# AC servomotor for handling axes

## Who needs it, and why
A builder of handling and assembly machines needs a three-phase servomotor with built-in position feedback. It drives horizontal axes directly or by belt. The machines run three shifts and are hosed down, and plant fitters do the repairs.

## Volume
- 3,000 a year

## Performance
- 5 N m continuous from standstill to 3,800 rpm, and 15 N m peak
- Air up to 40 °C; the motor sits on a metal plate 250 mm square, with no piped air or water
- Shaft load: 500 N radial at the middle of the shaft end, with 120 N axial either way
- Bearing life of 15,000 h at full speed and load
- No holding torque needed with the power off

## Size and mass
- At most 190 mm behind the mounting face and 110 mm wide
- Nothing higher than 95 mm above the shaft's axis
- At most 6.5 kg

## What it must fit
- Flange with spigot and bolt circle as IEC 60072 FF115: spigot 95 j6, 3 mm high; four 9 mm holes for M8 on a 115 mm circle, screwed from the motor's side
- Shaft end 19 k6 × 40 mm, key 6 × 6 × 32, M6 centre thread. Hubs are drawn home against a shoulder level with the mounting face
- Existing amplifier: 400 V, 5 A continuous, 15 A peak. It reads resolvers or encoders, and has a thermistor input
- Existing cables with M23 × 1 plugs, six-pole power and twelve-pole signal, leaving rearward along the shaft

## Environment and service
- IP65 with both plugs on; water or gear oil may reach the shaft end
- Position known within one turn at switch-on
- A damaged connector or position sensor can be changed without taking out the rotor or its bearings

## Design

**Five newton metres in a short square**

The continuous duty is 2 kW at the shaft (5 N m × 398 rad/s), and its losses leave through the case and the customer's plate alone. I start at the air gap. A rotor 49 mm across and 70 mm long has a volume of 132 cm³, so 5 N m asks 5 / (2 × 132 cm³) = 19 kPa of shear. A self-cooled magnet rotor can give that. An induction rotor, which heats itself too, gives about half. It would need another 70 mm of core, and the motor would be 241 mm long against the 190 allowed. So the rotor carries magnets.

I choose ten poles and twelve slots, with one coil round each tooth. The coil ends then stand only 10 mm beyond the core. A winding spread over several slots has crossing ends, for which I'd allow 20 mm at each end. That brings the motor from 171 to 191 mm, just too long.

The amplifier settles the turns. With four coils of 44 turns in series, I estimate 4.6 A at 5 N m, 14.8 A at 15 N m, and 395 V for that peak at full speed. At 43 turns the peak takes 15.1 A; at 45 it takes 404 V. There is no slack on either side, and a sagging supply will cost peak torque at top speed. Whether the buyer can spare it there is still to be asked.

The field alternates at 317 Hz, so the stator core is 200 sheets of 0.35 mm M270-35A. The rotor's iron sees almost steady flux and can be 1 mm DC01. Its magnets are glued between ribs and bound with 0.3 mm of glass tape, leaving 0.5 mm of air.

**Heat, and what it does to aluminium**

Copper loses 3 × 4.6² × 1.4 Ω = 89 W. I estimate 42 W in the iron and 30 W in seal, bearings and magnets. Case and plate offer about 0.2 m² and shed some 2.1 W/K, so the case rises 161 / 2.1 = 77 K, to 117 °C. The potted winding lies perhaps 14 K above that. Its rise of 91 K fits the 105 K of class F. A motor-mounted fan would cool better, but it adds length and clogs in a hosed-down machine.

Much of the design follows from 117 °C. Aluminium housings are needed for mass: they weigh about 1.6 kg, and in iron they would add nearly 3 kg. But the stator's 0.1 mm shrink fit fades: 88 mm × 11.5e-6 × 100 K is also 0.1 mm. So nothing rests on it. A tab on every sheet runs in a keyway of the housing. Peak torque puts 15 N m / 44.4 mm = 340 N on it, or about 10 MPa over 70 mm. Resin fills the play, carries heat, and locks into a groove that holds the core endwise.

The stator housing is a 102 mm length of 6063-T6 extrusion. A cast tube with 2° of draft would taper 3.6 mm a side, all to be turned away. An extrusion gets keyway, bolt channels and corner flutes in one profile. The flutes let the customer's M8 screws, on 15 mm washers, reach the flange inside a 100 mm square.

Both ends and the cover are A356, gravity die-cast. Four M4 tie bolts run from pockets in the flange to threads in the rear housing. With separate screws from the rear, the one at the top would run into the outer connector screws: it stands 28.5 mm from the centre, and they stand at 28.4. At 1.8 N m each bolt holds about 2.6 kN, and the joint resists 4 × 2.6 kN × 0.15 × 47.5 mm = 74 N m against 15. The warm housing stretches the bolts by 107.5 mm × 11.9e-6 × 97 K = 0.12 mm, which takes them to 4.9 kN if the body doesn't give. That is 560 MPa on the bolt's 8.78 mm², too near the 580 MPa proof stress of class 8.8; no class is set yet, and it must be 10.9. The threads strip at roughly 53 mm² × 120 MPa = 6.4 kN after T6 treatment, and at about half that as cast. So the front shield and rear housing are heat treated before machining. That also rules out ordinary pressure die-casting, whose trapped gas blisters in the furnace.

**The shaft and its shoulder**

The bearings' middles lie 17 and 118 mm behind the mounting face. The belt pull loads the front one with 500 × 138 / 101 = 683 N and the rear one with 183 N. The front 6204 is fixed between a shoulder and a circlip with a shim. The rear 6202 floats against a 190 N wave spring, which outweighs 120 N of thrust and some 30 N of drag, so the fixed bearing never leaves its shoulder. With an outward pull the front bearing carries 310 N axially. Its equivalent load is 0.46 × 683 + 1.56 × 310 = 0.80 kN, and with a rating near 13 kN it lasts about 19,000 h. A warm 47 mm seat opens by 0.05 mm, so an O-ring in each seat keeps the outer ring from creeping.

The C45 shaft is bent most near the front bearing: 17.4 N m on a 19.5 mm groove root is 24 MPa.

The hub's shoulder must stand in front of a bearing that also has a 27 mm shaft collar behind it. One solid shaft can't have both and still take the bearing. So I press on a separate collar of 100Cr6, 20 × 25 × 10 mm. It is the hub's shoulder, backs onto the inner ring, and gives the lip seal a hard track. Nose and seal stay 1 mm behind its face. The seal is FKM, because NBR won't last at this heat, with its spring side out against water and oil. A labyrinth wouldn't stop a jet.

**Feedback and cables at the hot end**

Encoder electronics are uncomfortable behind a 117 °C case. A two-pole resolver has no electronics, and is absolute within a turn. It is keyed to the shaft, and its stator is turned to zero and clamped by three screws.

Connectors on the rear face would add some 33 mm and break the length limit. Two angled M23 receptacles therefore sit on top, barrels rearward. Inside, phases, thermistors and resolver end in latched plugs. The largest is 11.6 mm across its body's corners, and passes a 14 mm lead hole. The earth lead has its own screw. Both receptacles ship under the same soft cap. The signal thread ends 3.6 mm short of its barrel's mouth, where a gripping ring 3 mm deep would miss it, so the cap's ring is 5.5 mm deep and bites the last two turns.

Liners are die-cut aramid paper. End caps, wedges and link ring are moulded in PPS-GF40, which stands the winding's heat. Magnets, bearings, seals, resolver and connector kits are bought.

**Putting it together**

The stator is wound, dropped into the hot housing along its keyway and potted. The shaft is pressed through front bearing and collar in one stroke, with the force on the inner rings only. The rear housing goes on, the rotor enters from the front with its shield, and the tie bolts close the body. The resolver follows from the rear and the receptacles from above; the plugs are latched through the open rear before the cover goes on. For a repair the cover comes off, the plugs unlatch, the power side's earth lug is unscrewed, and the receptacle unscrews (the two screws under its barrel need a ball-ended key, held aslant) or the resolver slides off its journal. A new resolver must be set to zero again.

**Against the brief**

- Volume, 3,000 a year: the processes suit it; not costed.
- Torque, current and voltage: not shown yet. I estimate 4.6 A of 5, and at peak 14.8 A of 15 and 395 V of 400. Before release they must be worked out with the magnets' tolerances, and tested. If they fail, the core must be longer, with fewer turns; 19 mm of length are free.
- Continuous duty at 40 °C: met by estimate, a rise of 91 K; to be tested. Without the plate the motor must be derated.
- Shaft loads: met. 24 MPa of bending with 10 MPa of torsion at peak torque, tripled for the groove's notch, make about 90 MPa; C45 endures some 250 MPa in rotating bending.
- Bearing life: fatigue life met at about 19,000 h; the grease's life at 117 °C must be worked out from its maker's data, and is to be tested.
- No holding torque: met, there is no brake.
- Size: met. It is 171 mm of 190 behind the face, 100 mm of 110 wide, and 85 mm of 95 above the axis with the shipping caps on.
- Mass: about 5.5 kg by estimate; to be weighed.
- Flange, shaft end, shoulder and cables: met, with spigot 95 j6 × 3 mm, four 9 mm holes on 115 mm, shaft end 19 k6 × 40 mm, key 6 × 6 × 32, M6 thread, collar level with the face, and six and twelve poles in M23 × 1.
- IP65: O-rings at every body joint, with all body screws outside them; to be tested.
- Position at switch-on: met.
- Connector and sensor change: met.

The case is too hot to touch at full duty, and nothing in its looks says so. A yellow hot-surface sign, 25 mm wide, is therefore stuck to the top of the stator housing. That side of the extrusion is plain, because grooves would let the hose get under the sign. Each motor must be packed with instructions, still to be written, that have the machine builder guard motor and plate wherever hands can reach them, without shutting off the air that cools them, and fitters let both cool first.

I accept one weak spot. The tie bolts' threads depend on the T6 treatment, so every batch of castings needs a hardness check (90 HB or more).

design.py (build123d, millimetres) builds the pieces and their assembly, and ends with product, the parts list, where each made piece names the folder of its shop programs. Its other words: bodies: what moves as one, the first standing still; joins: how the copies of a body hold; joints: a tree, each at 0 in the pose drawn; flexible: thin and springy; cables: drawn only; order: each copy with the way it comes from, and how far; show: about six seconds of the product at work; stands: false if it is held, hung or bolted down; mounted: what a wall, door or bench holds; in_place: wound, tied or threaded where it sits; yearly: how many are made in a year; spec: the ratings, loads, sizes and flows of such a product; drives: what moves each axis; tools: tool points with their payload; tolerances: datums, sizes and fits that matter, by piece. Part 1 of 3:

FILE: design.py
"""AC servomotor, frame size 2: 5 N m, 3800 rpm, twelve slots, ten poles, resolver, no brake.

Pieces on the shaft's axis are built along their own z. For housings and shaft, z is the distance behind the
mounting face, x runs across the motor and y points up. Castings are modelled as cast, then machined.
"""
from math import atan2, cos, degrees, hypot, radians, sin, sqrt, tan

from build123d import *


# Flange, IEC 60072 FF115
FLANGE, FLANGE_R, FLANGE_T = 100, 8, 10
AXIS_HEIGHT = FLANGE / 2
SPIGOT_D, SPIGOT_H = 95, 3
BOLT_CIRCLE, BOLT_HOLE = 115, 9
DISH_D, DISH_Z = 82, 1.5
NOSE_D, NOSE_Z = 45, 1  # nose and seal lie behind the shaft's shoulder, which is level with the mounting face
POCKET_W, POCKET_Z = 10, 5
TIE_AT = (28.5, 46)

# Body
BODY, FLAT, FLUTE_AT, FLUTE_R, EDGE_R = FLANGE, 65, 33.2, 7.5, 1  # the flutes clear M8 screws on washers ISO 7092
GROOVE_PITCH, GROOVE_R, GROOVE_DEPTH = 14.4, 1.2, 0.8
LABEL_SIDE, LABEL_T, LABEL_Z = 25, 0.2, 60  # hot-surface sign, on the plain top of the stator housing
HOUSING_END, REAR_END, COVER_END = 112, 155, 171
DOME_R, DIMPLE_R, DIMPLE_DEPTH = 185, 2, 0.7
COVER_SCREW_AT, COVER_SEAT_D, COVER_SEAT_Z = (27, 42), 8, 159
REAR_DRAFT = 0.75  # the rear housing's sides lean in so that it leaves the die
SIDE_DRAFT, CORE_DRAFT = 2, 2.5
STOCK, LEAD_IN, CAST_R = 1.2, 0.5, 1.6  # machining stock, lead-in chamfers and cast fillets
COVER_WALL = 3.5

# Body joints: a spigot in a register, and an O-ring squeezed by 23% round its root
REGISTER_D, REGISTER_PLAY, REGISTER_DEPTH = 89, 0.06, 4.5
PILOT_H, COVER_PILOT_H, PILOT_BORE = 4, 3, 85
STATOR_REGISTER_D = 91  # at both ends of the stator housing, clear of its keyway
REGISTER_SWELL = 0.05
FRONT_PILOT_D, REAR_PILOT_D = STATOR_REGISTER_D, STATOR_REGISTER_D + REGISTER_SWELL
CORD, RECESS_W, RECESS_DEPTH = 1.5, 2, 1.15
RECESS_D = REGISTER_D + 2 * RECESS_W
M4_CLEAR, M4_WASHER_T = 4.5, 0.5
TIE_LENGTH, TIE_SHANK, TIE_THREAD_L = 114, 3.55, 14  # the shank has the thread's pitch diameter
# Front shield and rear housing bear the tie bolts' heads and threads: both are solution treated, quenched and aged before machining
CAST_TEMPER = "T6, 90 HB at least"
HEADS = {2.5: (4.5, 2), 3: (5.5, 2.5), 4: (7, 3)}  # ISO 4762: head and hexagon socket
SOCKET_DEPTH = 0.55  # of the head's height
# Tapped holes: thread, pitch, tap drill, depth of the tap's tip, depth of the drill. The tap's lead takes 2.5 pitches,
# and the full thread still runs 0.5 or more past the screw
TIE_THREAD = (4, 0.7, 3.3, 8.9, 10)
COVER_THREAD = (4, 0.7, 3.3, 8.3, 9.4)
EARTH_THREAD = (4, 0.7, 3.3, 9.5, 11)
CLAMP_THREAD = (3, 0.5, 2.5, 9, 10.5)
SOCKET_THREAD = (2.5, 0.45, 2.05, 6.7, 7.4)
SHAFT_THREAD = (6, 1, 5, 18.5, 21)  # DIN 332 D M6, 16 of full thread

# Bearings and shaft seal: bore, outside, width. The front bearing is fixed, the rear one floats
FRONT_BEARING, FRONT_BEARING_Z = (20, 47, 14), 10
REAR_BEARING, REAR_BEARING_Z = (15, 35, 11), 112.5
SEAL, SEAL_STOP_D = (25, 35, 7), 29
SEAL_END = NOSE_Z + SEAL[2]
# A hard collar is pressed on in front of the fixed bearing: it holds the inner ring, carries the seal and is the hub's shoulder
SEAL_COLLAR_BORE, SEAL_COLLAR_EDGE, JOURNAL_Z = 19.98, 0.3, 1
FRONT_SHOULDER_Z = FRONT_BEARING_Z + FRONT_BEARING[2]
BORE_CLIP_T, BORE_GROOVE_D, BORE_GROOVE_W = 1.75, 49.5, 1.85  # DIN 472 47 x 1.75
SHIM_BORE, SHIM_T = 37, BORE_GROOVE_W - BORE_CLIP_T  # DIN 988, picked to take up the circlip's play
WAVE_GAP, FLOAT_PLAY = 2.3, 0.01
WAVE_SEAT_Z = REAR_BEARING_Z + REAR_BEARING[2] + WAVE_GAP
# An O-ring in each seat keeps the outer ring from creeping round in the warm aluminium
CREEP_GROOVE_W, CREEP_GROOVE_DEPTH, CREEP_GROOVE_Z, FRONT_CREEP_Z = 2, 1.25, 117, 16
CREEP_GROOVE_D, FRONT_CREEP_D = (bearing[1] + 2 * CREEP_GROOVE_DEPTH for bearing in (REAR_BEARING, FRONT_BEARING))

# Inside of the front shield
FRONT_WEB_Z, FRONT_HUB_D, FRONT_HUB_Z, FRONT_RELIEF_D = 6, 55, 28, 41
RIB_T, FRONT_RIB_Z, FRONT_RIBS = 4.5, 12, 8

# Inside of the rear housing
WEB_Z, WEB_T, REAR_HUB_D, WEB_BORE = 123, 3.5, 43, 27
WINDOW_R, WINDOW_W, WINDOW_ARC = 32.5, 12, (55, 135)
RESOLVER_D, RESOLVER_L, RESOLVER_Z, RESOLVER_ROTOR_D = 36.83, 16.1, 131, 20  # size 15 resolver
RESOLVER_SEAT_D, RESOLVER_RELIEF_D, RESOLVER_RELIEF_Z = 36.86, 33, 129
RESOLVER_END = RESOLVER_Z + RESOLVER_L
BOSS_END = RESOLVER_END - 0.3  # the resolver stands proud, so that the clamp washers bear on it first
CLAMP_R, CLAMP_ANGLES, CLAMP_BOSS_D, CLAMP_WASHER_T = 21.5, (30, 150, 270), 7.5, 0.8
EARTH_AT, EARTH_BOSS_D, EARTH_Z, LUG_T, LOCK_WASHER_T = (-32, -6), 9, 136, 0.8, 0.5
LUG_REACH, LUG_BARREL_D, LUG_BARREL_L = 12, 3.4, 5
REAR_RIB_ANGLES, REAR_RIB_Z = (0, 225, 270, 315), 136

# Stator. Both cores are stacked to their height, within one sheet; the counts are nominal
STATOR_D, STATOR_BORE, STACK_Z, STACK, SHEET = 88, 50, 37, 70, 0.35
SHEETS, STACK_END = round(STACK / SHEET), STACK_Z + STACK
SHRINK_FIT, EXTRUDED_BORE = 0.1, 86.5
# The fit fades toward 120 C, so nothing rests on it: a tab on every sheet runs in a keyway of the extrusion, clocks the stack as it
# drops in and carries the torque; the resin fills the play, and is cast into a groove that holds the stack endwise
TAB_ANGLE, TAB_W, TAB_TO, TAB_R, TAB_PLAY = 30, 5, 44.9, 0.4, 0.2
RESIN_GROOVE_D, RESIN_GROOVE_Z, RESIN_GROOVE_W = 89, 29, 3
SLOTS, TOOTH_W, TOOTH_TIP, SLOT_FLOOR, SLOT_MOUTH, SLOT_R = 12, 7, 26.5, 38.5, 3, 0.5
HALF_SLOT = 180 / SLOTS
PEG_R, PEG_HOLE, PEG_D, PEG_H = 40, 2.5, 2.2, 2.5
# The liner runs past the tooth's tip and the stack's ends, and the wedge laps its lips: 3.3 of creepage from coil to iron
LINER_T, LINER_R, LINER_LIP, LINER_PROUD = 0.3, 0.3, 2.4, 3
LINER_L = STACK + 2 * LINER_PROUD
WEDGE_T, WEDGE_EDGE, WEDGE_FIN_T, WEDGE_FIN_TO = 0.8, 4.1, 1.4, 39.2
CAP_D, CAP_BORE, CAP_TOOTH_H, CAP_TOOTH_R, CAP_INNER_H, CAP_OUTER_H = 83, 50.4, 4.5, 1.5, 7.5, 10
CAP_INNER_W, CAP_POCKET = 10.4, (9, 3.4, 2.5)
COIL_FROM, COIL_TO, NEEDLE_GAP = 27.7, 38.1, 2.2  # the winding needle runs between neighbouring coils
SENSOR_ANGLES, SENSOR_R, SENSOR_SIZE = (0, 60, 150), 29.5, (2.6, 6, 2)  # one bead in each phase

# Link ring on the rear end cap: a channel for the star point and one for each phase, and the seats of two headers
RING_Z, RING_BORE, RING_D, RING_RIM_W, RING_H = STACK_END + CAP_OUTER_H, 52, 82.6, 2, 4.5
RING_WALL, RING_WALL_H, RING_WALL_ARC, RING_WINDOW = 1, 3, (130, 410), 18
STAR_R, LINK_RADII, LINK_CHANNEL = 28.7, (32.2, 34.8, 37.4), 1.6
RING_PEG_R, RING_PEG_D, RING_PEG_ANGLES = 38.9, 1.8, (45, 165, 285)
RING_FLOOR_Z = RING_Z + RING_WALL
STAR_ANGLE, STAR_SIZE = 285, (2.6, 7, 2.4)
# Resin round both coil ends
RESIN_BORE, RESIN_FRONT_Z, RESIN_STEP = 50.8, 25.5, (28.5, 28.7, 33)  # the step clears the bearing hub: its radius, depth and foot

# Plugs inside: thickness, width, length, poles, contact, pin. Each passes the lead hole of its receptacle
PHASE_PLUG, SENSOR_PLUG, RESOLVER_PLUG = (5, 10.5, 14, 3, 2.2, 1), (3.5, 5, 10, 2, 1.6, 0.6), (3.5, 9, 9, 6, 1, 0.5)
PHASE_PLUG_ANGLE, SENSOR_PLUG_ANGLE, RESOLVER_PLUG_ANGLE, RESOLVER_PLUG_R = 98, 77, 90, 15
HEADER_H, RESOLVER_HEADER_H, HEADER_WALL, PLUG_DEPTH, PIN_DEPTH = 11, 6.5, 0.8, 5, 4
PHASE_CRIMP_DEPTH = 2.5  # each phase's crimp lies this deep in its own chamber of the plug
LATCH_W, LATCH_T, LATCH_BARB, LATCH_Z = 3, 0.8, 0.5, 2.5

# Rotor. A row of magnets is 1 shorter than the core, and lies between two of its ribs
POLES, ROTOR_D, BAND_T, MAGNET_T, MAGNET_W, MAGNET_L, MAGNETS_IN_ROW = 10, 49, 0.3, 3, 11.8, 23, 3
MAGNET_R = ROTOR_D / 2 - BAND_T
CORE_FLAT = MAGNET_R - MAGNET_T
CORE_BORE, CORE_CORNER_R, CORE_HOLE_D, CORE_HOLE_R, CORE_HOLES = 24, 0.3, 4, 15.5, 5
CORE_RIB_H, MAGNET_PLAY = 0.8, 0.1
DISC_D, DISC_T = 47, 3
CORE_SHEET = 1  # the rotor's iron carries a steady flux, so its sheets may be thick
CORE_SHEETS = round(STACK / CORE_SHEET)

# Shaft end, DIN 748 19 k6 x 40, with a key DIN 6885 A 6 x 6 x 32
SHAFT_END_D, SHAFT_END_L, K_FIT = 19, 40, 0.01
KEY_W, KEY_L, KEYWAY_DEPTH, KEY_GRIP = 6, 32, 3.5, 0.02
KEY_Z = -SHAFT_END_L / 2
KEY_FLOOR = SHAFT_END_D / 2 - KEYWAY_DEPTH
# The rest of the shaft
# The knurl under the rotor core and both balance discs is drawn as the plain round that it is rolled into
COLLAR_D, KNURL_D, REAR_SHOULDER_D, NECK_D, RESOLVER_JOURNAL_D = 27, 24.06, 19, 14, 9.99
NUT_D, NUT_PITCH, NUT_RELIEF_D, NUT_RELIEF, SHAFT_TAIL = 10, 0.75, 8.8, (144, 146.5), 155
NUT_WASHER = (10.5, 16, 1)
RESOLVER_KEY_W, RESOLVER_KEY_L, RESOLVER_KEY_Z, RESOLVER_KEY_FLOOR = 3, 8, 138, 3.2  # DIN 6885 A 3 x 3 x 8
UNDERCUT, UNDERCUT_L, SHAFT_GROOVE_W, FRONT_CENTRE_D, REAR_CENTRE_D = 0.25, 2, 1.3, 8, 4

# Angled receptacles, M23 x 1, on 25 mm square flanges
SOCKET_Z, SOCKET_SPACING = 134, 37
BASE, BASE_T, BASE_PITCH = 25, 3, 19.8
TOWER, TOWER_FLAT, TOWER_SCOOP_R, TOWER_H = 22.5, 10, 8, 32
BARREL_H, BARREL_D, BARREL_THREAD, POWER_REACH, SIGNAL_REACH = 20.5, 22, 23, 33.3, 34.5
LEAD_HOLE, SOCKET_NECK_D, SOCKET_NECK_H, ELBOW_BORE = 14, 18, 9, 15
LOCK_RING_Z, LOCK_WIRE, NECK_KEY = 7, 0.8, (3, 1)  # the elbow snaps over a wire ring on the flange's neck, and a key clocks it
# Each crimp lies 5.5 deep in its own chamber of the insert, and each power pin in its own well
INSERT_D, INSERT_FROM, INSERT_FACE, CONTACT_FROM, CONTACT_SEAT, CONTACT_TIP = 19.5, 8, 25, 13.5, 24, 32
SHROUD_D, SHROUD_TO, PIN_WELL_D = 16.5, 32.5, 4.2

# Shipping sleeve and cap
SLEEVE_FROM, SLEEVE_TO, SLEEVE_WALL, SLEEVE_RIM_D, SLEEVE_RIDGE_FROM = -44, -1, 1.1, 31, -41
SLEEVE_GRIP_D, SLEEVE_GRIP_TO, SLEEVE_DRAFT = 18.7, -37, 0.6  # a ring inside stretches over the shaft's tip
DUST_CAP_L, DUST_CAP_D, DUST_CAP_TOP_D, DUST_CAP_RIM_D, DUST_CAP_WALL = 13, 25.4, 26.4, 29.5, 1.3
DUST_CAP_GRIP_D, DUST_CAP_GRIP_L = 22.6, 5.5  # the thread's crests bite into a ring inside; the signal thread ends 3.6 short of the mouth


def polar(r, angle):
    return r * cos(radians(angle)), r * sin(radians(angle))


def turned(point, angle):
    return polar(hypot(*point), degrees(atan2(point[1], point[0])) + angle)


def pinwheel(point):
    return [turned(point, 90 * k) for k in range(4)]


def lean(angle, height):
    return tan(radians(angle)) * height


def section(points):
    """A half section to revolve about z, through (r, z), or (r, z, radius) at a rounded corner."""
    with BuildSketch(mode=Mode.PRIVATE) as sketch:
        Polygon(*[p[:2] for p in points], align=None)
        for r, z, radius in [p for p in points if len(p) == 3]:
            fillet(sketch.vertices().sort_by_distance((r, z, 0))[0], radius)
    return Plane.XZ * sketch.sketch


def make_turned(outline):
    with BuildPart(mode=Mode.PRIVATE) as part:
        revolve(section(outline), Axis.Z)
    return part.part


def cut_away(contour, side):
    """What the lathe takes off: everything from a contour, which runs inward, to one side along z."""
    far = contour[0][1] + 60 * side
    return section([*contour, (contour[-1][0], far), (contour[0][0], far)])


def tapped_hole(thread):
    """A blind tapped hole from z = 0 downward, with a countersunk mouth."""
    d, pitch, drill, thread_depth, depth = thread
    mouth = pitch / 2
    with BuildPart(mode=Mode.PRIVATE) as hole:
        revolve(section([(0, 0), (d / 2 + mouth, 0), (d / 2, -mouth), (d / 2, -thread_depth), (drill / 2, -thread_depth),
                         (drill / 2, -depth), (0, -depth)]), Axis.Z)
    return hole.part


TIES, COVER_SCREWS = pinwheel(TIE_AT), pinwheel(COVER_SCREW_AT)
CHANNELS = TIES + pinwheel(TIE_AT[::-1])
BOLT_HOLES = pinwheel(polar(BOLT_CIRCLE / 2, 45))
CLAMPS = [polar(CLAMP_R, a) for a in CLAMP_ANGLES]
POWER_X, SIGNAL_X = -SOCKET_SPACING / 2, SOCKET_SPACING / 2
BASE_HOLES = [(a * BASE_PITCH / 2, b * BASE_PITCH / 2) for a, b in ((1, 1), (-1, 1), (-1, -1), (1, -1))]
SOCKET_SCREWS = [(x + a, SOCKET_Z + b) for x in (POWER_X, SIGNAL_X) for a, b in BASE_HOLES]
BODY_GROOVES = [GROOVE_PITCH * (k - 1.5) for k in range(4)]
COVER_GROOVES = [GROOVE_PITCH / 2 * (k - 4) for k in range(9)]
ON_BASE, UNDER_TOP = (Align.CENTER, Align.CENTER, Align.MIN), (Align.CENTER, Align.CENTER, Align.MAX)
OUTSIDE = 75  # a radius beyond every corner
PILOT_R, FRONT_PILOT_R, REAR_PILOT_R = (d / 2 for d in (REGISTER_D - REGISTER_PLAY, FRONT_PILOT_D, REAR_PILOT_D))


def body_outline(grooves, inset=0.0, pad=0.0, plain_top=False):
    """The square with its fluted corners and grooved sides. A pad raises the top side and leaves it plain."""
    half, flat, flute = BODY / 2 - inset, FLAT / 2 - inset, FLUTE_AT - inset
    corners = [turned(p, 90 * k) for k in range(4) for p in ((half, flat), (flute, flute), (flat, half))]
    corners = [(x, y + pad * (y > half - 1)) for x, y in corners]
    with BuildSketch(mode=Mode.PRIVATE) as outline:
        Polygon(*corners, align=None)
        by_radius = outline.vertices().sort_by_distance((0, 0, 0))
        fillet(by_radius[:4], FLUTE_R + inset)
        fillet(outline.vertices().filter_by(lambda v: max(abs(v.X), abs(v.Y)) > half - 0.01), EDGE_R)
        sides = (0, 180, 270) if pad or plain_top else (0, 90, 180, 270)
        with Locations([turned((half + GROOVE_R - GROOVE_DEPTH, g), side) for side in sides for g in grooves]):
            Circle(GROOVE_R, mode=Mode.SUBTRACT)
    return outline.sketch


def pilot(face_z, height, r=PILOT_R):
    """Turned contour of a joint face and its spigot, from outside inward; height is signed."""
    tip, lead = face_z + height, LEAD_IN if height > 0 else -LEAD_IN
    return [(OUTSIDE, face_z), (r, face_z), (r, tip - lead), (r - LEAD_IN, tip), (PILOT_BORE / 2 - 2, tip)]


def register(face_z, way, d=REGISTER_D):
    """Turned contour of a joint face, its O-ring recess and its register, which go in along way."""
    floor, r = face_z + way * RECESS_DEPTH, d / 2
    return [(OUTSIDE, face_z), (r + RECESS_W, face_z), (r + RECESS_W, floor), (r + 0.3, floor), (r, floor + way * 0.3),
            (r, face_z + way * REGISTER_DEPTH)]


def undercut(r, shoulder_z):
    """The end of a bore that runs toward -z, relieved as DIN 509 E so that a sharp ring lies flat on the shoulder."""
    return [(r, shoulder_z + UNDERCUT_L), (r + UNDERCUT, shoulder_z + UNDERCUT_L - 1), (r + UNDERCUT, shoulder_z)]


def ribbed_room(hub_r, wall_r, floor_z, top_z, rib_z, rib_angles):
    """The hollow between a hub and a wall, whose radii are given at the floor: drafted, with radial ribs, all corners rounded."""
    draft = lean(CORE_DRAFT, top_z - floor_z)
    with BuildPart(mode=Mode.PRIVATE) as room:
        revolve(section([(hub_r - draft, top_z), (hub_r, floor_z), (wall_r, floor_z), (wall_r + draft, top_z)]), Axis.Z)
        with BuildSketch(Plane.XY.offset(floor_z)):
            with Locations([Location(polar((hub_r + wall_r) / 2, a), a) for a in rib_angles]):
                Rectangle(wall_r - hub_r + RIB_T, RIB_T)
        extrude(amount=rib_z - floor_z, taper=CORE_DRAFT, mode=Mode.SUBTRACT)
        fillet(room.edges().filter_by(lambda edge: edge.bounding_box().max.Z < top_z - 1), CAST_R)
    return room.part


# ---------------------------------------------------------------- front shield

SHIELD_PARTING, RELIEF_Z = FLANGE_T + STOCK, FRONT_BEARING_Z - 0.5
SHIELD_CORES_MEET = (SEAL_END + RELIEF_Z) / 2
SHIELD_FACE = [(OUTSIDE, 0), (SPIGOT_D / 2, 0), (SPIGOT_D / 2, LEAD_IN - SPIGOT_H), (SPIGOT_D / 2 - LEAD_IN, -SPIGOT_H),
               (DISH_D / 2 - 2, -SPIGOT_H)]
SHIELD_NOSE = [(NOSE_D / 2 + 3, NOSE_Z), (SEAL[1] / 2 + LEAD_IN, NOSE_Z), (SEAL[1] / 2, NOSE_Z + LEAD_IN),
               (SEAL[1] / 2, SEAL_END), (SEAL_STOP_D / 2 - 1, SEAL_END)]
SHIELD_BACK = pilot(FLANGE_T, PILOT_H, FRONT_PILOT_R)
SHIELD_BORE = [(FRONT_HUB_D / 2 + 2, FRONT_HUB_Z), (FRONT_BEARING[1] / 2 + LEAD_IN, FRONT_HUB_Z),
               (FRONT_BEARING[1] / 2, FRONT_HUB_Z - LEAD_IN), *undercut(FRONT_BEARING[1] / 2, FRONT_BEARING_Z),
               (FRONT_RELIEF_D / 2, FRONT_BEARING_Z), (FRONT_RELIEF_D / 2, RELIEF_Z),
               (SEAL_STOP_D / 2, RELIEF_Z), (SEAL_STOP_D / 2, SEAL_END - 2)]


def cast_pilot(parting, tip, r=PILOT_R):
    """The as-cast outside of a spigot, from its tip to the joint face."""
    root = r + STOCK + lean(SIDE_DRAFT, abs(tip - parting))
    return [(r + STOCK, tip), (root, parting, CAST_R), (root + CAST_R + 0.2, parting)]


def front_shield_casting():
    front, ring, hub_end, pilot_end = -STOCK, -SPIGOT_H - STOCK, FRONT_HUB_Z + STOCK, FLANGE_T + PILOT_H + STOCK
    seal_r, seat_r, hub_r, room_r = SEAL[1] / 2 - STOCK, FRONT_BEARING[1] / 2 - STOCK, FRONT_HUB_D / 2, PILOT_BORE / 2 - 0.5
    stop_r = SEAL_STOP_D / 2 - STOCK
    with BuildPart(mode=Mode.PRIVATE) as casting:
        for z in (front, SHIELD_PARTING):
            with BuildSketch(Plane.XY.offset(z)):
                taper = lean(SIDE_DRAFT, FLANGE_T - z)
                RectangleRounded(FLANGE - 2 * taper, FLANGE - 2 * taper, FLANGE_R - taper)
        loft()
        Hole(REGISTER_D / 2, depth=FRONT_HUB_Z)
        # spigot, dish, nose, bearing hub and inner spigot
        revolve(section([
            (SPIGOT_D / 2 + STOCK + 0.1, front), (SPIGOT_D / 2 + STOCK, ring), (DISH_D / 2 + 0.1, ring), (DISH_D / 2 - 0.3, DISH_Z, CAST_R),
            (NOSE_D / 2 + 0.3, DISH_Z), (NOSE_D / 2 - 0.3, NOSE_Z - STOCK), (seal_r, NOSE_Z - STOCK),
            (seal_r - lean(CORE_DRAFT, SEAL[2]), SEAL_END - STOCK, CAST_R), (stop_r, SEAL_END - STOCK), (stop_r - 0.2, SHIELD_CORES_MEET),
            (stop_r, RELIEF_Z + STOCK),
            (seat_r - lean(CORE_DRAFT, FRONT_HUB_Z - FRONT_BEARING_Z), FRONT_BEARING_Z + STOCK, CAST_R), (seat_r, hub_end),
            (hub_r + 1, hub_end), (room_r - 1, pilot_end), *cast_pilot(SHIELD_PARTING, pilot_end, FRONT_PILOT_R)]), Axis.Z)
        # ribs from the hub to the inner spigot
        add(ribbed_room(hub_r + lean(CORE_DRAFT, hub_end - FRONT_WEB_Z), room_r - lean(CORE_DRAFT, pilot_end - FRONT_WEB_Z), FRONT_WEB_Z,
                        hub_end + 1, FRONT_RIB_Z, range(0, 360, 360 // FRONT_RIBS)), mode=Mode.SUBTRACT)
    return casting.part


def make_front_shield():
    with BuildPart() as shield:
        add(front_shield_casting())
        revolve(cut_away(SHIELD_FACE, -1), Axis.Z, mode=Mode.SUBTRACT)
        revolve(cut_away(SHIELD_NOSE, -1), Axis.Z, mode=Mode.SUBTRACT)
        revolve(cut_away(SHIELD_BACK, 1), Axis.Z, mode=Mode.SUBTRACT)
        revolve(cut_away([*SHIELD_BORE, (0, SEAL_END - 2)], 1), Axis.Z, mode=Mode.SUBTRACT)
        with Locations((0, 0, FRONT_SHOULDER_Z)):
            Cylinder(BORE_GROOVE_D / 2, BORE_GROOVE_W, align=ON_BASE, mode=Mode.SUBTRACT)
        with Locations((0, 0, FRONT_CREEP_Z)):
            Cylinder(FRONT_CREEP_D / 2, CREEP_GROOVE_W, align=ON_BASE, mode=Mode.SUBTRACT)
        # pockets for the tie bolts' heads, open to the edge
        with BuildSketch():
            with Locations([Location(p, 90 * k) for k, p in enumerate(pinwheel((TIE_AT[0], TIE_AT[1] + POCKET_W / 2)))]):
                SlotCenterToCenter(POCKET_W, POCKET_W, rotation=90)
        extrude(amount=POCKET_Z, mode=Mode.SUBTRACT)
        with Locations(BOLT_HOLES):
            Hole(BOLT_HOLE / 2)
        with Locations(TIES):
            Hole(M4_CLEAR / 2)
    return shield.part


# ---------------------------------------------------------------- stator housing

STATOR_SEAT_R = (STATOR_D - SHRINK_FIT) / 2
HOUSING_FRONT = [*register(FLANGE_T, 1, STATOR_REGISTER_D), (EXTRUDED_BORE / 2 - 1, FLANGE_T + REGISTER_DEPTH)]
HOUSING_BACK = [*register(HOUSING_END, -1, STATOR_REGISTER_D), (STATOR_SEAT_R + LEAD_IN, HOUSING_END - REGISTER_DEPTH),
                (STATOR_SEAT_R, HOUSING_END - REGISTER_DEPTH - 1), *undercut(STATOR_SEAT_R, STACK_Z), (EXTRUDED_BORE / 2 - 1, STACK_Z)]


def keyed_round(d, width, reach):
    """A circle with the stator's tab, or the keyway for it."""
    with BuildSketch(mode=Mode.PRIVATE) as outline:
        Circle(d / 2)
        RectangleRounded(reach, width, TAB_R, align=(Align.MIN, Align.CENTER))
    return Rot(0, 0, TAB_ANGLE) * outline.sketch


def housing_bore():
    return keyed_round(EXTRUDED_BORE, TAB_W + 2 * TAB_PLAY, TAB_TO + 2 * TAB_PLAY)


def make_warning_label():
    """A triangle of printed foil, to be read from the rear."""
    with BuildPart() as label:
        with BuildSketch() as outline:
            RegularPolygon(LABEL_SIDE / sqrt(3), 3, rotation=180)
            fillet(outline.vertices(), 1)
        extrude(amount=LABEL_T)
    return label.part


def make_stator_housing():
    with BuildPart() as housing:
        with BuildSketch(Plane.XY.offset(FLANGE_T)):
            add(body_outline(BODY_GROOVES, plain_top=True))
            add(housing_bore(), mode=Mode.SUBTRACT)
            with Locations(CHANNELS):  # tie bolts run in four of the eight channels
                Circle(M4_CLEAR / 2, mode=Mode.SUBTRACT)
        extrude(amount=HOUSING_END - FLANGE_T)
        revolve(cut_away(HOUSING_FRONT, -1), Axis.Z, mode=Mode.SUBTRACT)
        revolve(cut_away(HOUSING_BACK, 1), Axis.Z, mode=Mode.SUBTRACT)
        with Locations((0, 0, RESIN_GROOVE_Z)):
            Cylinder(RESIN_GROOVE_D / 2, RESIN_GROOVE_W, align=ON_BASE, mode=Mode.SUBTRACT)
    return housing.part


# ---------------------------------------------------------------- rear housing

REAR_PARTING, REAR_INSET = HOUSING_END - STOCK, lean(REAR_DRAFT, REAR_END - HOUSING_END)
REAR_SEAT_R, REAR_CORES_MEET = (REAR_BEARING[1] + FLOAT_PLAY) / 2, WAVE_SEAT_Z + 2
REAR_FRONT = pilot(HOUSING_END, -PILOT_H, REAR_PILOT_R)
REAR_BEARING_BORE = [(REAR_HUB_D / 2 + 2, HOUSING_END), (REAR_SEAT_R + LEAD_IN, HOUSING_END), (REAR_SEAT_R, HOUSING_END + LEAD_IN),
                     (REAR_SEAT_R, WAVE_SEAT_Z), (WEB_BORE / 2, WAVE_SEAT_Z), (WEB_BORE / 2, RESOLVER_Z)]
REAR_BACK = [*register(REAR_END, -1), (PILOT_BORE / 2, REAR_END - REGISTER_DEPTH)]
RESOLVER_BORE = [(CLAMP_R + CLAMP_BOSS_D / 2 + 1, BOSS_END), (RESOLVER_SEAT_D / 2 + LEAD_IN, BOSS_END),
                 (RESOLVER_SEAT_D / 2, BOSS_END - LEAD_IN), (RESOLVER_SEAT_D / 2, RESOLVER_Z), (RESOLVER_RELIEF_D / 2, RESOLVER_Z),
                 (RESOLVER_RELIEF_D / 2, RESOLVER_RELIEF_Z), (WEB_BORE / 2 - 1, RESOLVER_RELIEF_Z)]


def rear_housing_casting():
    back, web_back, boss_end, pilot_end = REAR_END + STOCK, WEB_Z + WEB_T, BOSS_END + STOCK, HOUSING_END - PILOT_H - STOCK
    hub_r, room_r, seat_r, resolver_r = REAR_HUB_D / 2, REGISTER_D / 2 - STOCK, REAR_SEAT_R - STOCK, RESOLVER_SEAT_D / 2 - STOCK
    with BuildPart(mode=Mode.PRIVATE) as casting:
        with BuildSketch(Plane.XY.offset(REAR_PARTING)):
            add(body_outline(BODY_GROOVES, pad=REAR_INSET + STOCK))
        extrude(amount=back - REAR_PARTING, taper=REAR_DRAFT)
        Hole(PILOT_R, depth=COVER_END)
        # spigot, bearing wall, bearing hub and resolver seat
        revolve(section([
            *cast_pilot(REAR_PARTING, pilot_end, REAR_PILOT_R)[::-1], (PILOT_BORE / 2 + 0.1, pilot_end),
            (PILOT_BORE / 2 - lean(SIDE_DRAFT, WEB_Z - pilot_end), WEB_Z, CAST_R),
            (hub_r + lean(SIDE_DRAFT, WEB_Z - REAR_PARTING), WEB_Z, CAST_R), (hub_r, REAR_PARTING), (seat_r, REAR_PARTING),
            (seat_r - lean(CORE_DRAFT, WAVE_SEAT_Z - HOUSING_END), WAVE_SEAT_Z - STOCK, CAST_R), (WEB_BORE / 2 - STOCK, WAVE_SEAT_Z - STOCK),
            (WEB_BORE / 2 - STOCK - 0.2, REAR_CORES_MEET), (WEB_BORE / 2 - STOCK, RESOLVER_RELIEF_Z + STOCK),
            (resolver_r - lean(CORE_DRAFT, RESOLVER_L), RESOLVER_Z + STOCK, CAST_R), (resolver_r, boss_end),
            (hub_r + 2, boss_end), (room_r - 1, back), (RECESS_D / 2, back)]), Axis.Z)
        # the ribbed room for the leads, and bosses for the resolver's clamps, the earth screw and the inner connector screws
        add(ribbed_room(hub_r + 0.5 + lean(CORE_DRAFT, boss_end - web_back), room_r - lean(CORE_DRAFT, back - web_back), web_back,
                        back + 1, REAR_RIB_Z, REAR_RIB_ANGLES), mode=Mode.SUBTRACT)
        foot = web_back - 1
        for places, d, top in ((CLAMPS, CLAMP_BOSS_D, boss_end), ([EARTH_AT], EARTH_BOSS_D, EARTH_Z + STOCK),
                               ([(side * (SIGNAL_X - BASE_PITCH / 2), PILOT_BORE / 2) for side in (-1, 1)], 4, boss_end)):
            with Locations([(x, y, foot) for x, y in places]):
                Cone(d / 2 + lean(SIDE_DRAFT, top - foot), d / 2, top - foot, align=ON_BASE)
        # crescent window for the stator's two headers
        for z, width in ((WEB_Z, WINDOW_W - 0.6), (web_back, WINDOW_W)):
            with BuildSketch(Plane.XY.offset(z)):
                SlotArc(Edge.make_circle(WINDOW_R, start_angle=WINDOW_ARC[0], end_angle=WINDOW_ARC[1]), width)
        loft(mode=Mode.SUBTRACT)
    return casting.part


def make_rear_housing():
    pad = Plane((0, BODY / 2, 0), x_dir=(-1, 0, 0), z_dir=(0, 1, 0))
    with BuildPart() as housing:
        add(rear_housing_casting())
        revolve(cut_away(REAR_FRONT, -1), Axis.Z, mode=Mode.SUBTRACT)
        revolve(cut_away([*REAR_BEARING_BORE, (0, RESOLVER_Z)], -1), Axis.Z, mode=Mode.SUBTRACT)
        with Locations((0, 0, CREEP_GROOVE_Z)):
            Cylinder(CREEP_GROOVE_D / 2, CREEP_GROOVE_W, align=ON_BASE, mode=Mode.SUBTRACT)
        revolve(cut_away(REAR_BACK, 1), Axis.Z, mode=Mode.SUBTRACT)
        revolve(cut_away(RESOLVER_BORE, 1), Axis.Z, mode=Mode.SUBTRACT)
        # connector pad, lead holes and screws
        split(bisect_by=pad, keep=Keep.BOTTOM)
        with Locations(pad):
            with Locations([(x, SOCKET_Z) for x in (POWER_X, SIGNAL_X)]):
                CounterSinkHole(LEAD_HOLE / 2, LEAD_HOLE / 2 + 0.4, depth=BODY / 2 - WINDOW_R, counter_sink_angle=90)
            with Locations(SOCKET_SCREWS):
                add(tapped_hole(SOCKET_THREAD), mode=Mode.SUBTRACT)
        with Locations([Location((x, y, HOUSING_END), (180, 0, 0)) for x, y in TIES]):
            add(tapped_hole(TIE_THREAD), mode=Mode.SUBTRACT)
        with Locations([(x, y, REAR_END) for x, y in COVER_SCREWS]):
            add(tapped_hole(COVER_THREAD), mode=Mode.SUBTRACT)
        with Locations([(x, y, BOSS_END) for x, y in CLAMPS]):
            add(tapped_hole(CLAMP_THREAD), mode=Mode.SUBTRACT)
        with Locations((*EARTH_AT, EARTH_Z)):
            Cylinder(EARTH_BOSS_D / 2 + 0.5, 2 * STOCK, align=ON_BASE, mode=Mode.SUBTRACT)
            add(tapped_hole(EARTH_THREAD), mode=Mode.SUBTRACT)
    return housing.part


# ---------------------------------------------------------------- rear cover

COVER_PARTING = REAR_END - STOCK
COVER_FRONT = pilot(REAR_END, -COVER_PILOT_H)
# Dimples lie on the grid of the body's grooves
DIMPLES = [(GROOVE_PITCH * (i - 2.5), GROOVE_PITCH * (k - 2.5)) for i in range(6) for k in range(6) if not {i, k} <= {0, 5}]


def dome_z(r, radius=DOME_R):
    return COVER_END - DOME_R + sqrt(radius ** 2 - r ** 2)


def rear_cover_casting():
    pilot_end, inner, room_r = REAR_END - COVER_PILOT_H - STOCK, DOME_R - COVER_WALL, PILOT_BORE / 2 - 0.5
    with BuildPart(mode=Mode.PRIVATE) as casting:
        for z in (COVER_PARTING, COVER_END + 1):
            with BuildSketch(Plane.XY.offset(z)):
                add(body_outline(COVER_GROOVES, inset=REAR_INSET + lean(SIDE_DRAFT, z - REAR_END)))
        loft(ruled=True)
        with BuildSketch(Plane.XZ):
            with BuildLine():
                RadiusArc((0, COVER_END), (OUTSIDE, dome_z(OUTSIDE)), DOME_R)
                Polyline((OUTSIDE, dome_z(OUTSIDE)), (OUTSIDE, HOUSING_END), (0, HOUSING_END), (0, COVER_END))
            make_face()
        revolve(axis=Axis.Z, mode=Mode.INTERSECT)
        revolve(section([(0, pilot_end), *cast_pilot(COVER_PARTING, pilot_end), (0, REAR_END)]), Axis.Z)
        # the hollow under the dome
        with BuildSketch(Plane.XZ) as room:
            shoulder = (room_r - 0.7, dome_z(room_r - 0.7, inner))
            with BuildLine():
                RadiusArc((0, dome_z(0, inner)), shoulder, inner)
                Polyline(shoulder, (room_r, pilot_end), (0, pilot_end), (0, dome_z(0, inner)))
            make_face()
            fillet(room.vertices().sort_by_distance((*shoulder, 0))[0], 2)
        revolve(axis=Axis.Z, mode=Mode.SUBTRACT)
        with Locations([(x, y, dome_z(hypot(x, y)) + DIMPLE_R - DIMPLE_DEPTH) for x, y in DIMPLES]):
            Sphere(DIMPLE_R, rotation=(90, 0, 90), mode=Mode.SUBTRACT)
    return casting.part


def make_rear_cover():
    with BuildPart() as cover:
        add(rear_cover_casting())
        revolve(cut_away(COVER_FRONT, -1), Axis.Z, mode=Mode.SUBTRACT)
        with Locations([(x, y, COVER_END) for x, y in COVER_SCREWS]):
            CounterBoreHole(M4_CLEAR / 2, COVER_SEAT_D / 2, COVER_END - COVER_SEAT_Z, depth=COVER_END - COVER_PARTING)
    return cover.part


# ---------------------------------------------------------------- shaft and rotor

END_R, FRONT_JOURNAL_R, REAR_JOURNAL_R = ((d + K_FIT) / 2 for d in (SHAFT_END_D, FRONT_BEARING[0], REAR_BEARING[0]))
COLLAR_END, KNURL_END, REAR_JOURNAL_END = STACK_Z - DISC_T, STACK_END + DISC_T + 1, WAVE_SEAT_Z - 1
DRIVE_END = [(END_R - 1, -SHAFT_END_L), (END_R, 1 - SHAFT_END_L), (END_R, JOURNAL_Z), (FRONT_JOURNAL_R - 0.35, JOURNAL_Z),
             (FRONT_JOURNAL_R, JOURNAL_Z + 1), (FRONT_JOURNAL_R, FRONT_SHOULDER_Z), (COLLAR_D / 2 - LEAD_IN, FRONT_SHOULDER_Z),
             (COLLAR_D / 2, FRONT_SHOULDER_Z + LEAD_IN), (COLLAR_D / 2, COLLAR_END)]
TAIL_END = [(NUT_D / 2 - NUT_PITCH, SHAFT_TAIL), (NUT_D / 2, SHAFT_TAIL - NUT_PITCH), (NUT_D / 2, NUT_RELIEF[1]),
            (RESOLVER_JOURNAL_D / 2, NUT_RELIEF[0]), (RESOLVER_JOURNAL_D / 2, RESOLVER_Z), (NECK_D / 2, RESOLVER_Z),
            (NECK_D / 2, REAR_JOURNAL_END + 1), (REAR_JOURNAL_R, REAR_JOURNAL_END), (REAR_JOURNAL_R, REAR_BEARING_Z),
            (REAR_SHOULDER_D / 2, REAR_BEARING_Z), (REAR_SHOULDER_D / 2, KNURL_END), (KNURL_D / 2 - LEAD_IN, KNURL_END),
            (KNURL_D / 2, KNURL_END - 1), (KNURL_D / 2, COLLAR_END)]
# Grooves (root diameter, from, to): an undercut at each ground or fitted shoulder, and the thread's relief
DRIVE_GROOVES = [(SHAFT_END_D - 2 * UNDERCUT, JOURNAL_Z - SHAFT_GROOVE_W, JOURNAL_Z),
                 (FRONT_BEARING[0] - 2 * UNDERCUT, FRONT_SHOULDER_Z - SHAFT_GROOVE_W, FRONT_SHOULDER_Z)]
TAIL_GROOVES = [(NUT_RELIEF_D, *NUT_RELIEF), (NUT_D - 2 * UNDERCUT, RESOLVER_Z, RESOLVER_Z + SHAFT_GROOVE_W),
                (REAR_BEARING[0] - 2 * UNDERCUT, REAR_BEARING_Z, REAR_BEARING_Z + SHAFT_GROOVE_W)]
# Keyways (key's width and length, middle, floor), in line with each other
KEYWAYS = [(KEY_W, KEY_L, KEY_Z, KEY_FLOOR), (RESOLVER_KEY_W, RESOLVER_KEY_L, RESOLVER_KEY_Z, RESOLVER_KEY_FLOOR)]


def make_shaft():
    d, _, drill, thread_depth, depth = SHAFT_THREAD
    tip = -SHAFT_END_L
    with BuildPart() as shaft:
        revolve(section([(0, tip), *DRIVE_END, *TAIL_END[::-1], (0, SHAFT_TAIL)]), Axis.Z)
        for root, start, end in DRIVE_GROOVES + TAIL_GROOVES:
            revolve(section([(root / 2, start), (COLLAR_D, start), (COLLAR_D, end), (root / 2, end)]), Axis.Z, mode=Mode.SUBTRACT)
        # tapped centre for drawing on a coupling, and the plain centre at the tail
        revolve(section([(0, tip), (FRONT_CENTRE_D / 2, tip), (d / 2, tip + lean(60, (FRONT_CENTRE_D - d) / 2)), (d / 2, tip + thread_depth),
                         (drill / 2, tip + thread_depth), (drill / 2, tip + depth), (0, tip + depth + lean(20, drill / 2))]),
                Axis.Z, mode=Mode.SUBTRACT)
        revolve(section([(0, SHAFT_TAIL), (0, SHAFT_TAIL - lean(60, REAR_CENTRE_D / 2)), (REAR_CENTRE_D / 2, SHAFT_TAIL)]),
                Axis.Z, mode=Mode.SUBTRACT)
        for width, length, middle, floor in KEYWAYS:
            with BuildSketch(Plane((0, floor, middle), x_dir=(0, 0, 1), z_dir=(0, 1, 0))):
                SlotOverall(length, width - KEY_GRIP)
            extrude(amount=width, mode=Mode.SUBTRACT)
    return shaft.part


def make_seal_collar():
    """Its front face is the shaft's shoulder. The seal goes on over the long lead-in, and runs on a plunge-ground track."""
    bore, track, edge, end = SEAL_COLLAR_BORE / 2, SEAL[0] / 2, SEAL_COLLAR_EDGE, FRONT_BEARING_Z
    with BuildPart() as collar:
        revolve(section([(bore + edge, 0), (track - LEAD_IN, 0), (track, 2 * LEAD_IN), (track, end - edge), (track - edge, end),
                         (bore + LEAD_IN, end), (bore, end - LEAD_IN), (bore, edge)]), Axis.Z)
    return collar.part


CORE_CORNERS = [turned((CORE_FLAT + rise, side * (MAGNET_W / 2 + MAGNET_PLAY)), 360 / POLES * k)
                for k in range(POLES) for rise, side in ((CORE_RIB_H, -1), (0, -1), (0, 1), (CORE_RIB_H, 1))]
CORE_HOLE_PLACES = [polar(CORE_HOLE_R, 360 / CORE_HOLES * k) for k in range(CORE_HOLES)]


def make_rotor_lamination():
    """One flat for each row of magnets, between ribs that locate it; the holes take the stacking pins and lower the inertia."""
    with BuildPart() as lamination:
        with BuildSketch() as outline:
            Polygon(*CORE_CORNERS, align=None)
            fillet(outline.vertices(), CORE_CORNER_R)
            Circle(CORE_BORE / 2, mode=Mode.SUBTRACT)
            with Locations(CORE_HOLE_PLACES):
                Circle(CORE_HOLE_D / 2, mode=Mode.SUBTRACT)
        extrude(amount=CORE_SHEET)
    return lamination.part


def make_balance_disc():
    """Closes the rotor stack, and is drilled as needed when the rotor is balanced."""
    with BuildPart() as disc:
        with BuildSketch():
            Circle(DISC_D / 2)
            Circle(CORE_BORE / 2, mode=Mode.SUBTRACT)
        extrude(amount=DISC_T)
        chamfer(disc.edges().filter_by(GeomType.CIRCLE), LEAD_IN)
    return disc.part


def make_magnet():
    with BuildPart() as magnet:
        with BuildSketch():
            Circle(MAGNET_R)
            with Locations((CORE_FLAT, 0)):
                Rectangle(2 * MAGNET_T, MAGNET_W, align=(Align.MIN, Align.CENTER), mode=Mode.INTERSECT)
        extrude(amount=MAGNET_L)
        chamfer(magnet.edges().filter_by(Axis.Z).group_by(Axis.X)[0], CORE_CORNER_R)
    return magnet.part


def make_ring(bore, outside, length):
    with BuildPart() as ring:
        with BuildSketch():
            Circle(outside / 2)
            Circle(bore / 2, mode=Mode.SUBTRACT)
        extrude(amount=length)
    return ring.part


def make_key(width, length):
    with BuildPart() as key:
        with BuildSketch():
            SlotOverall(length, width)
        extrude(amount=width)
        chamfer(key.edges().filter_by(Axis.Z, reverse=True), width / 20)
    return key.part


# ---------------------------------------------------------------- stator

TEETH = [360 / SLOTS * k for k in range(SLOTS)]
PEGS = pinwheel((PEG_R, 0))
# A slot lies along x between two teeth; its corners run from the tooth's tip to the middle of its floor
SLOT_TIP, SLOT_ROOT = (turned((u, -TOOTH_W / 2), HALF_SLOT) for u in (TOOTH_TIP, SLOT_FLOOR))
SLOT_APEX = (SLOT_FLOOR / cos(radians(HALF_SLOT)), 0)
SLOT_THROAT = ((TOOTH_TIP - SLOT_MOUTH / 2 * sin(radians(HALF_SLOT))) / cos(radians(HALF_SLOT)), SLOT_MOUTH / 2)
LINER_EDGE = turned((TOOTH_TIP, -TOOTH_W / 2 - LINER_LIP), HALF_SLOT)


def both_sides(half):
    return [*half, *[(x, -y) for x, y in half[::-1] if y]]


SLOT = both_sides([(STATOR_BORE / 2 - 1, SLOT_MOUTH / 2), SLOT_THROAT, SLOT_TIP, SLOT_ROOT, SLOT_APEX])
LINER_PATH = both_sides([LINER_EDGE, SLOT_TIP, SLOT_ROOT, SLOT_APEX])

def slots():
    with BuildSketch(mode=Mode.PRIVATE) as slot:
        Polygon(*SLOT, align=None)
        fillet(slot.vertices().filter_by(lambda v: v.X > STATOR_BORE / 2 and abs(abs(v.Y) - SLOT_MOUTH / 2) > 0.01), SLOT_R)
    return [Rot(0, 0, tooth + HALF_SLOT) * slot.sketch for tooth in TEETH]


def make_stator_lamination():
    with BuildPart() as lamination:
        with BuildSketch():
            add(keyed_round(STATOR_D, TAB_W, TAB_TO))
            Circle(STATOR_BORE / 2, mode=Mode.SUBTRACT)
            add(slots(), mode=Mode.SUBTRACT)
            with Locations(PEGS):
                Circle(PEG_HOLE / 2, mode=Mode.SUBTRACT)
        extrude(amount=SHEET)
    return lamination.part


def cap_pockets():
    """Each saddle of the end cap is cored out from below."""
    with BuildPart(mode=Mode.PRIVATE) as pockets:
        with BuildSketch():
            with PolarLocations((TOOTH_TIP + SLOT_FLOOR) / 2, SLOTS):
                RectangleRounded(*CAP_POCKET[:2], 1)
        extrude(amount=CAP_POCKET[2], taper=2)
    return pockets.part


def make_end_cap():
    """Insulates the end of the stack: a rounded saddle on each tooth, between two walls that keep the coil in."""
    with BuildPart() as cap:
        with BuildSketch():
            Circle(CAP_D / 2)
            Circle(CAP_BORE / 2 - 0.5, mode=Mode.SUBTRACT)
            add(slots(), mode=Mode.SUBTRACT)
        extrude(amount=LINER_PROUD)
        # outer wall
        for z, taper in ((LINER_PROUD, 0), (CAP_OUTER_H, 0.15)):
            with BuildSketch(Plane.XY.offset(z)):
                Circle(CAP_D / 2 - taper)
        loft()
        with BuildSketch(Plane.XY.offset(LINER_PROUD)):
            RegularPolygon(SLOT_FLOOR, SLOTS, major_radius=False, rotation=HALF_SLOT)
        with BuildSketch(Plane.XY.offset(CAP_OUTER_H)):
            RegularPolygon(SLOT_FLOOR + 0.15, SLOTS, major_radius=False, rotation=HALF_SLOT)
        loft(mode=Mode.SUBTRACT)
        with BuildPart(mode=Mode.PRIVATE) as tooth:
            # inner wall; its step holds the coil off the wedge's way
            with BuildSketch(Plane.XY.offset(LINER_PROUD)):
                with Locations((TOOTH_TIP, 0)):
                    Rectangle(5, CAP_INNER_W, align=(Align.MAX, Align.CENTER))
                    Rectangle(2 * (COIL_FROM - TOOTH_TIP), TOOTH_W - 1)
            extrude(amount=CAP_INNER_H - LINER_PROUD, taper=1)
            # saddle
            with BuildSketch(Plane.YZ.offset(TOOTH_TIP - 0.5)):
                with Locations((0, LINER_PROUD)):
                    SlotOverall(TOOTH_W, 2 * CAP_TOOTH_R)
                    Rectangle(2 * TOOTH_W, CAP_TOOTH_H, align=(Align.CENTER, Align.MAX), mode=Mode.SUBTRACT)
            extrude(amount=SLOT_FLOOR - TOOTH_TIP + 1)
        with PolarLocations(0, SLOTS):
            add(tooth.part)
        add(cap_pockets(), mode=Mode.SUBTRACT)
        Cone(CAP_BORE / 2, CAP_BORE / 2 + lean(1, CAP_OUTER_H), CAP_OUTER_H, align=ON_BASE, mode=Mode.SUBTRACT)
        with Locations(PEGS):
            Cone(PEG_D / 2 - 0.15, PEG_D / 2, PEG_H, align=UNDER_TOP)
    return cap.part


def make_slot_liner():
    with BuildPart() as liner:
        with BuildSketch():
            with BuildLine():
                FilletPolyline(*LINER_PATH, radius=LINER_R + LINER_T)
                offset(amount=LINER_T, side=Side.RIGHT)
            make_face()
        extrude(amount=LINER_L, dir=(0, 0, 1))
    return liner.part


WEDGE_SEAT = TOOTH_TIP + LINER_T
WEDGE_HEAD = both_sides([*(turned(p, HALF_SLOT) for p in ((WEDGE_SEAT, -TOOTH_W / 2 - LINER_LIP), (WEDGE_SEAT, -WEDGE_EDGE),
                                                          (WEDGE_SEAT + WEDGE_T, -WEDGE_EDGE))),
                         ((WEDGE_SEAT + WEDGE_T) / cos(radians(HALF_SLOT)), 0)])


def make_slot_wedge():
    """Slides in after winding. Its head shuts the slot's mouth, on the liner's lips, and its fin parts the two coils."""
    root = WEDGE_SEAT + 1.5 * WEDGE_T
    with BuildPart() as wedge:
        with BuildSketch():
            Polygon(*WEDGE_HEAD[::-1], align=None)
        extrude(amount=LINER_L, dir=(0, 0, 1))
        with BuildSketch(Plane.YZ.offset(root)):
            Rectangle(WEDGE_FIN_T, LINER_L, align=(Align.CENTER, Align.MIN))
        extrude(amount=WEDGE_FIN_TO - root, taper=1)
    return wedge.part


def coil_build(r):
    """How thick the turns lie on the tooth at radius r."""
    return lean(HALF_SLOT, r) - NEEDLE_GAP / 2 - TOOTH_W / 2 - LINER_T


def coil_top(r):
    return STACK_END + CAP_TOOTH_H + coil_build(r)


COIL_EYE = (TOOTH_W + 2 * LINER_T, STACK + 2 * CAP_TOOTH_H, CAP_TOOTH_R)


def coil_outside():
    width, length, radius = COIL_EYE
    with BuildPart(mode=Mode.PRIVATE) as outside:
        for r in (COIL_FROM, COIL_TO):
            with BuildSketch(Plane.YZ.offset(r)):
                RectangleRounded(width + 2 * coil_build(r), length + 2 * coil_build(r), radius + coil_build(r))
        loft()
    return outside.part


def make_coil():
    """Round the tooth that lies along x, centred on the stack. The 44 turns are drawn as the room that they take"""
    with BuildPart() as coil:
        add(coil_outside())
        with BuildSketch(Plane.YZ):
            RectangleRounded(*COIL_EYE)
        extrude(amount=STATOR_D, mode=Mode.SUBTRACT)
    return coil.part


def make_block(size, radius):
    with BuildPart() as block:
        Box(*size, align=ON_BASE)
        fillet(block.edges().filter_by(Axis.Z), radius)
    return block.part


def round_place(r, angle, z=0.0):
    """At a radius and an angle, with x pointing outward."""
    return Location((*polar(r, angle), z), angle)


def plug_section(plug):
    """One corner is cut off, as a key."""
    with BuildSketch(mode=Mode.PRIVATE) as outline:
        Rectangle(*plug[:2])
        chamfer(outline.vertices().sort_by_distance((-plug[0], plug[1], 0))[0], 1)
    return outline.sketch


def poles(plug):
    return [(0, plug[1] * ((k + 0.5) / plug[3] - 0.5)) for k in range(plug[3])]


def make_header_pin(plug, height=HEADER_H):
    """Its solder tail ends flush with the underside of the header's foot."""
    r, tip = plug[5] / 2, height - PLUG_DEPTH + PIN_DEPTH
    with BuildPart(mode=Mode.PRIVATE) as pin:
        revolve(section([(0, -RING_WALL), (r, -RING_WALL), (r, tip - r), (r / 2, tip), (0, tip)]), Axis.Z)
    return pin.part


def make_plug_contact(plug, sunk=0):
    """A socket for the header's pin below, and the lead's crimp above."""
    r, bore, length = plug[4] / 2, plug[5] / 2, plug[2] - sunk
    with BuildPart() as contact:
        revolve(section([(bore, HEADER_WALL), (r, HEADER_WALL), (r, length), (0, length), (0, PLUG_DEPTH), (bore, PLUG_DEPTH)]), Axis.Z)
    return contact.part


def make_header(plug, height=HEADER_H):
    """Stands on z = 0, with a foot below that locates it."""
    side, floor = plug[0] / 2 + HEADER_WALL, height - PLUG_DEPTH
    with BuildPart(mode=Mode.PRIVATE) as header:
        Box(2 * side, plug[1] + 2 * HEADER_WALL, height, align=ON_BASE)
        Box(*plug[:2], RING_WALL, align=UNDER_TOP)
        with BuildSketch(Plane.XZ):  # the latch's catch
            Polygon((side, floor + LATCH_Z), (side + LATCH_BARB, floor + LATCH_Z), (side + LATCH_BARB, floor + LATCH_Z + 0.5), (side, height), align=None)
        extrude(amount=LATCH_W / 2, both=True)
        with BuildSketch(Plane.XY.offset(floor)):
            add(plug_section(plug))
        extrude(amount=PLUG_DEPTH, mode=Mode.SUBTRACT)
        with Locations(poles(plug)):
            Hole(plug[5] / 2)
    return header.part


def make_plug(plug):
    side, length = plug[0] / 2, plug[2]
    hook, arm, root = side + HEADER_WALL, side + HEADER_WALL + LATCH_BARB, length - 1.2
    with BuildPart() as part:
        with BuildSketch():
            add(plug_section(plug))
        extrude(amount=length)
        with BuildSketch(Plane.XZ):  # latch
            Polygon((side, length), (side, root), (arm, root), (arm, LATCH_Z), (hook, LATCH_Z), (hook, LATCH_Z - 0.5), (arm, 1),
                    (arm + LATCH_T, 1), (arm + LATCH_T, length), align=None)
        extrude(amount=LATCH_W / 2, both=True)
        with Locations([(*p, length) for p in poles(plug)]):
            CounterBoreHole(plug[5] / 2 + 0.05, plug[4] / 2, length - HEADER_WALL)
    return part.part


STATOR_HEADERS = [(PHASE_PLUG, PHASE_PLUG_ANGLE), (SENSOR_PLUG, SENSOR_PLUG_ANGLE)]
STAR_PLACE = round_place(STAR_R, STAR_ANGLE, RING_FLOOR_Z)
SENSOR_PLACES = [round_place(SENSOR_R, a, coil_top(SENSOR_R)) * Rot(0, -HALF_SLOT, 0) for a in SENSOR_ANGLES]
PHASE_HEADER_PLACE, SENSOR_HEADER_PLACE = (round_place(WINDOW_R, a, RING_FLOOR_Z) for _, a in STATOR_HEADERS)
PHASE_PLUG_PLACE, SENSOR_PLUG_PLACE = (place * Pos(0, 0, HEADER_H - PLUG_DEPTH) for place in (PHASE_HEADER_PLACE, SENSOR_HEADER_PLACE))
RESOLVER_PLUG_PLACE = round_place(RESOLVER_PLUG_R, RESOLVER_PLUG_ANGLE, RESOLVER_END + RESOLVER_HEADER_H - PLUG_DEPTH)


def sector(inner, outer, start, end):
    middle = (start + end) / 2
    with BuildSketch(mode=Mode.PRIVATE) as face:
        with BuildLine():
            for r in (inner, outer):
                ThreePointArc(polar(r, start), polar(r, middle), polar(r, end))
            for angle in (start, end):
                Line(polar(inner, angle), polar(outer, angle))
        make_face()
    return face.sketch


def make_link_ring():
    """Lies on the rear end cap. The coils' ends come up through its windows into the channels; its rim is the resin's dam."""
    bore, rim = RING_BORE / 2, RING_D / 2 - RING_RIM_W
    with BuildPart() as ring:
        with BuildSketch():
            Circle(rim + RING_WALL)
            Circle(bore, mode=Mode.SUBTRACT)
            add([sector(bore + RING_WALL, COIL_TO, tooth - RING_WINDOW / 2, tooth + RING_WINDOW / 2)
                 for tooth in TEETH if abs(tooth - PHASE_PLUG_ANGLE) > HALF_SLOT], mode=Mode.SUBTRACT)
            for plug, angle in STATOR_HEADERS:
                with Locations(round_place(WINDOW_R, angle)):
                    Rectangle(plug[0] + 0.2, plug[1] + 0.2, mode=Mode.SUBTRACT)
        extrude(amount=RING_WALL)
        with BuildSketch():
            Circle(bore + RING_WALL)
            Circle(bore, mode=Mode.SUBTRACT)
            add([sector(r - LINK_CHANNEL / 2 - RING_WALL, r - LINK_CHANNEL / 2, *RING_WALL_ARC) for r in LINK_RADII])
        extrude(amount=RING_WALL_H)
        revolve(section([(rim, 0), (RING_D / 2, 0), (RING_D / 2 - 0.1, RING_H), (rim + 0.1, RING_H)]), Axis.Z)
        # pegs, in three corners of the end cap's wall
        with Locations([polar(RING_PEG_R, a) for a in RING_PEG_ANGLES]):
            Cone(RING_PEG_D / 2 - 0.15, RING_PEG_D / 2, PEG_H, align=UNDER_TOP)
    return ring.part


def potting(outline, embedded):
    """The resin round one end of the winding. What runs on through the slots and between the turns is left out"""
    with BuildPart(mode=Mode.PRIVATE) as resin:
        revolve(section(outline), Axis.Z)
        with Locations((0, 0, STACK_Z + STACK / 2)), PolarLocations(0, SLOTS):
            add(coil_outside(), mode=Mode.SUBTRACT)
        for piece in embedded:
            add(piece, mode=Mode.SUBTRACT)
    return resin.part


def make_front_potting():
    bore, wall, groove, in_cap = RESIN_BORE / 2, EXTRUDED_BORE / 2, RESIN_GROOVE_D / 2, CAP_D / 2 - 1
    (step_r, step_z, step_foot), groove_end, base = RESIN_STEP, RESIN_GROOVE_Z + RESIN_GROOVE_W, STACK_Z - LINER_PROUD
    return potting([(bore, base), (bore, step_z), (step_r, step_z), (step_foot, RESIN_FRONT_Z), (wall, RESIN_FRONT_Z), (wall, RESIN_GROOVE_Z),
                    (groove, RESIN_GROOVE_Z), (groove, groove_end), (wall, groove_end), (wall, STACK_Z), (in_cap, STACK_Z), (in_cap, base)],
                   [Pos(0, 0, STACK_Z) * Rot(180, 0, 0) * make_end_cap()])
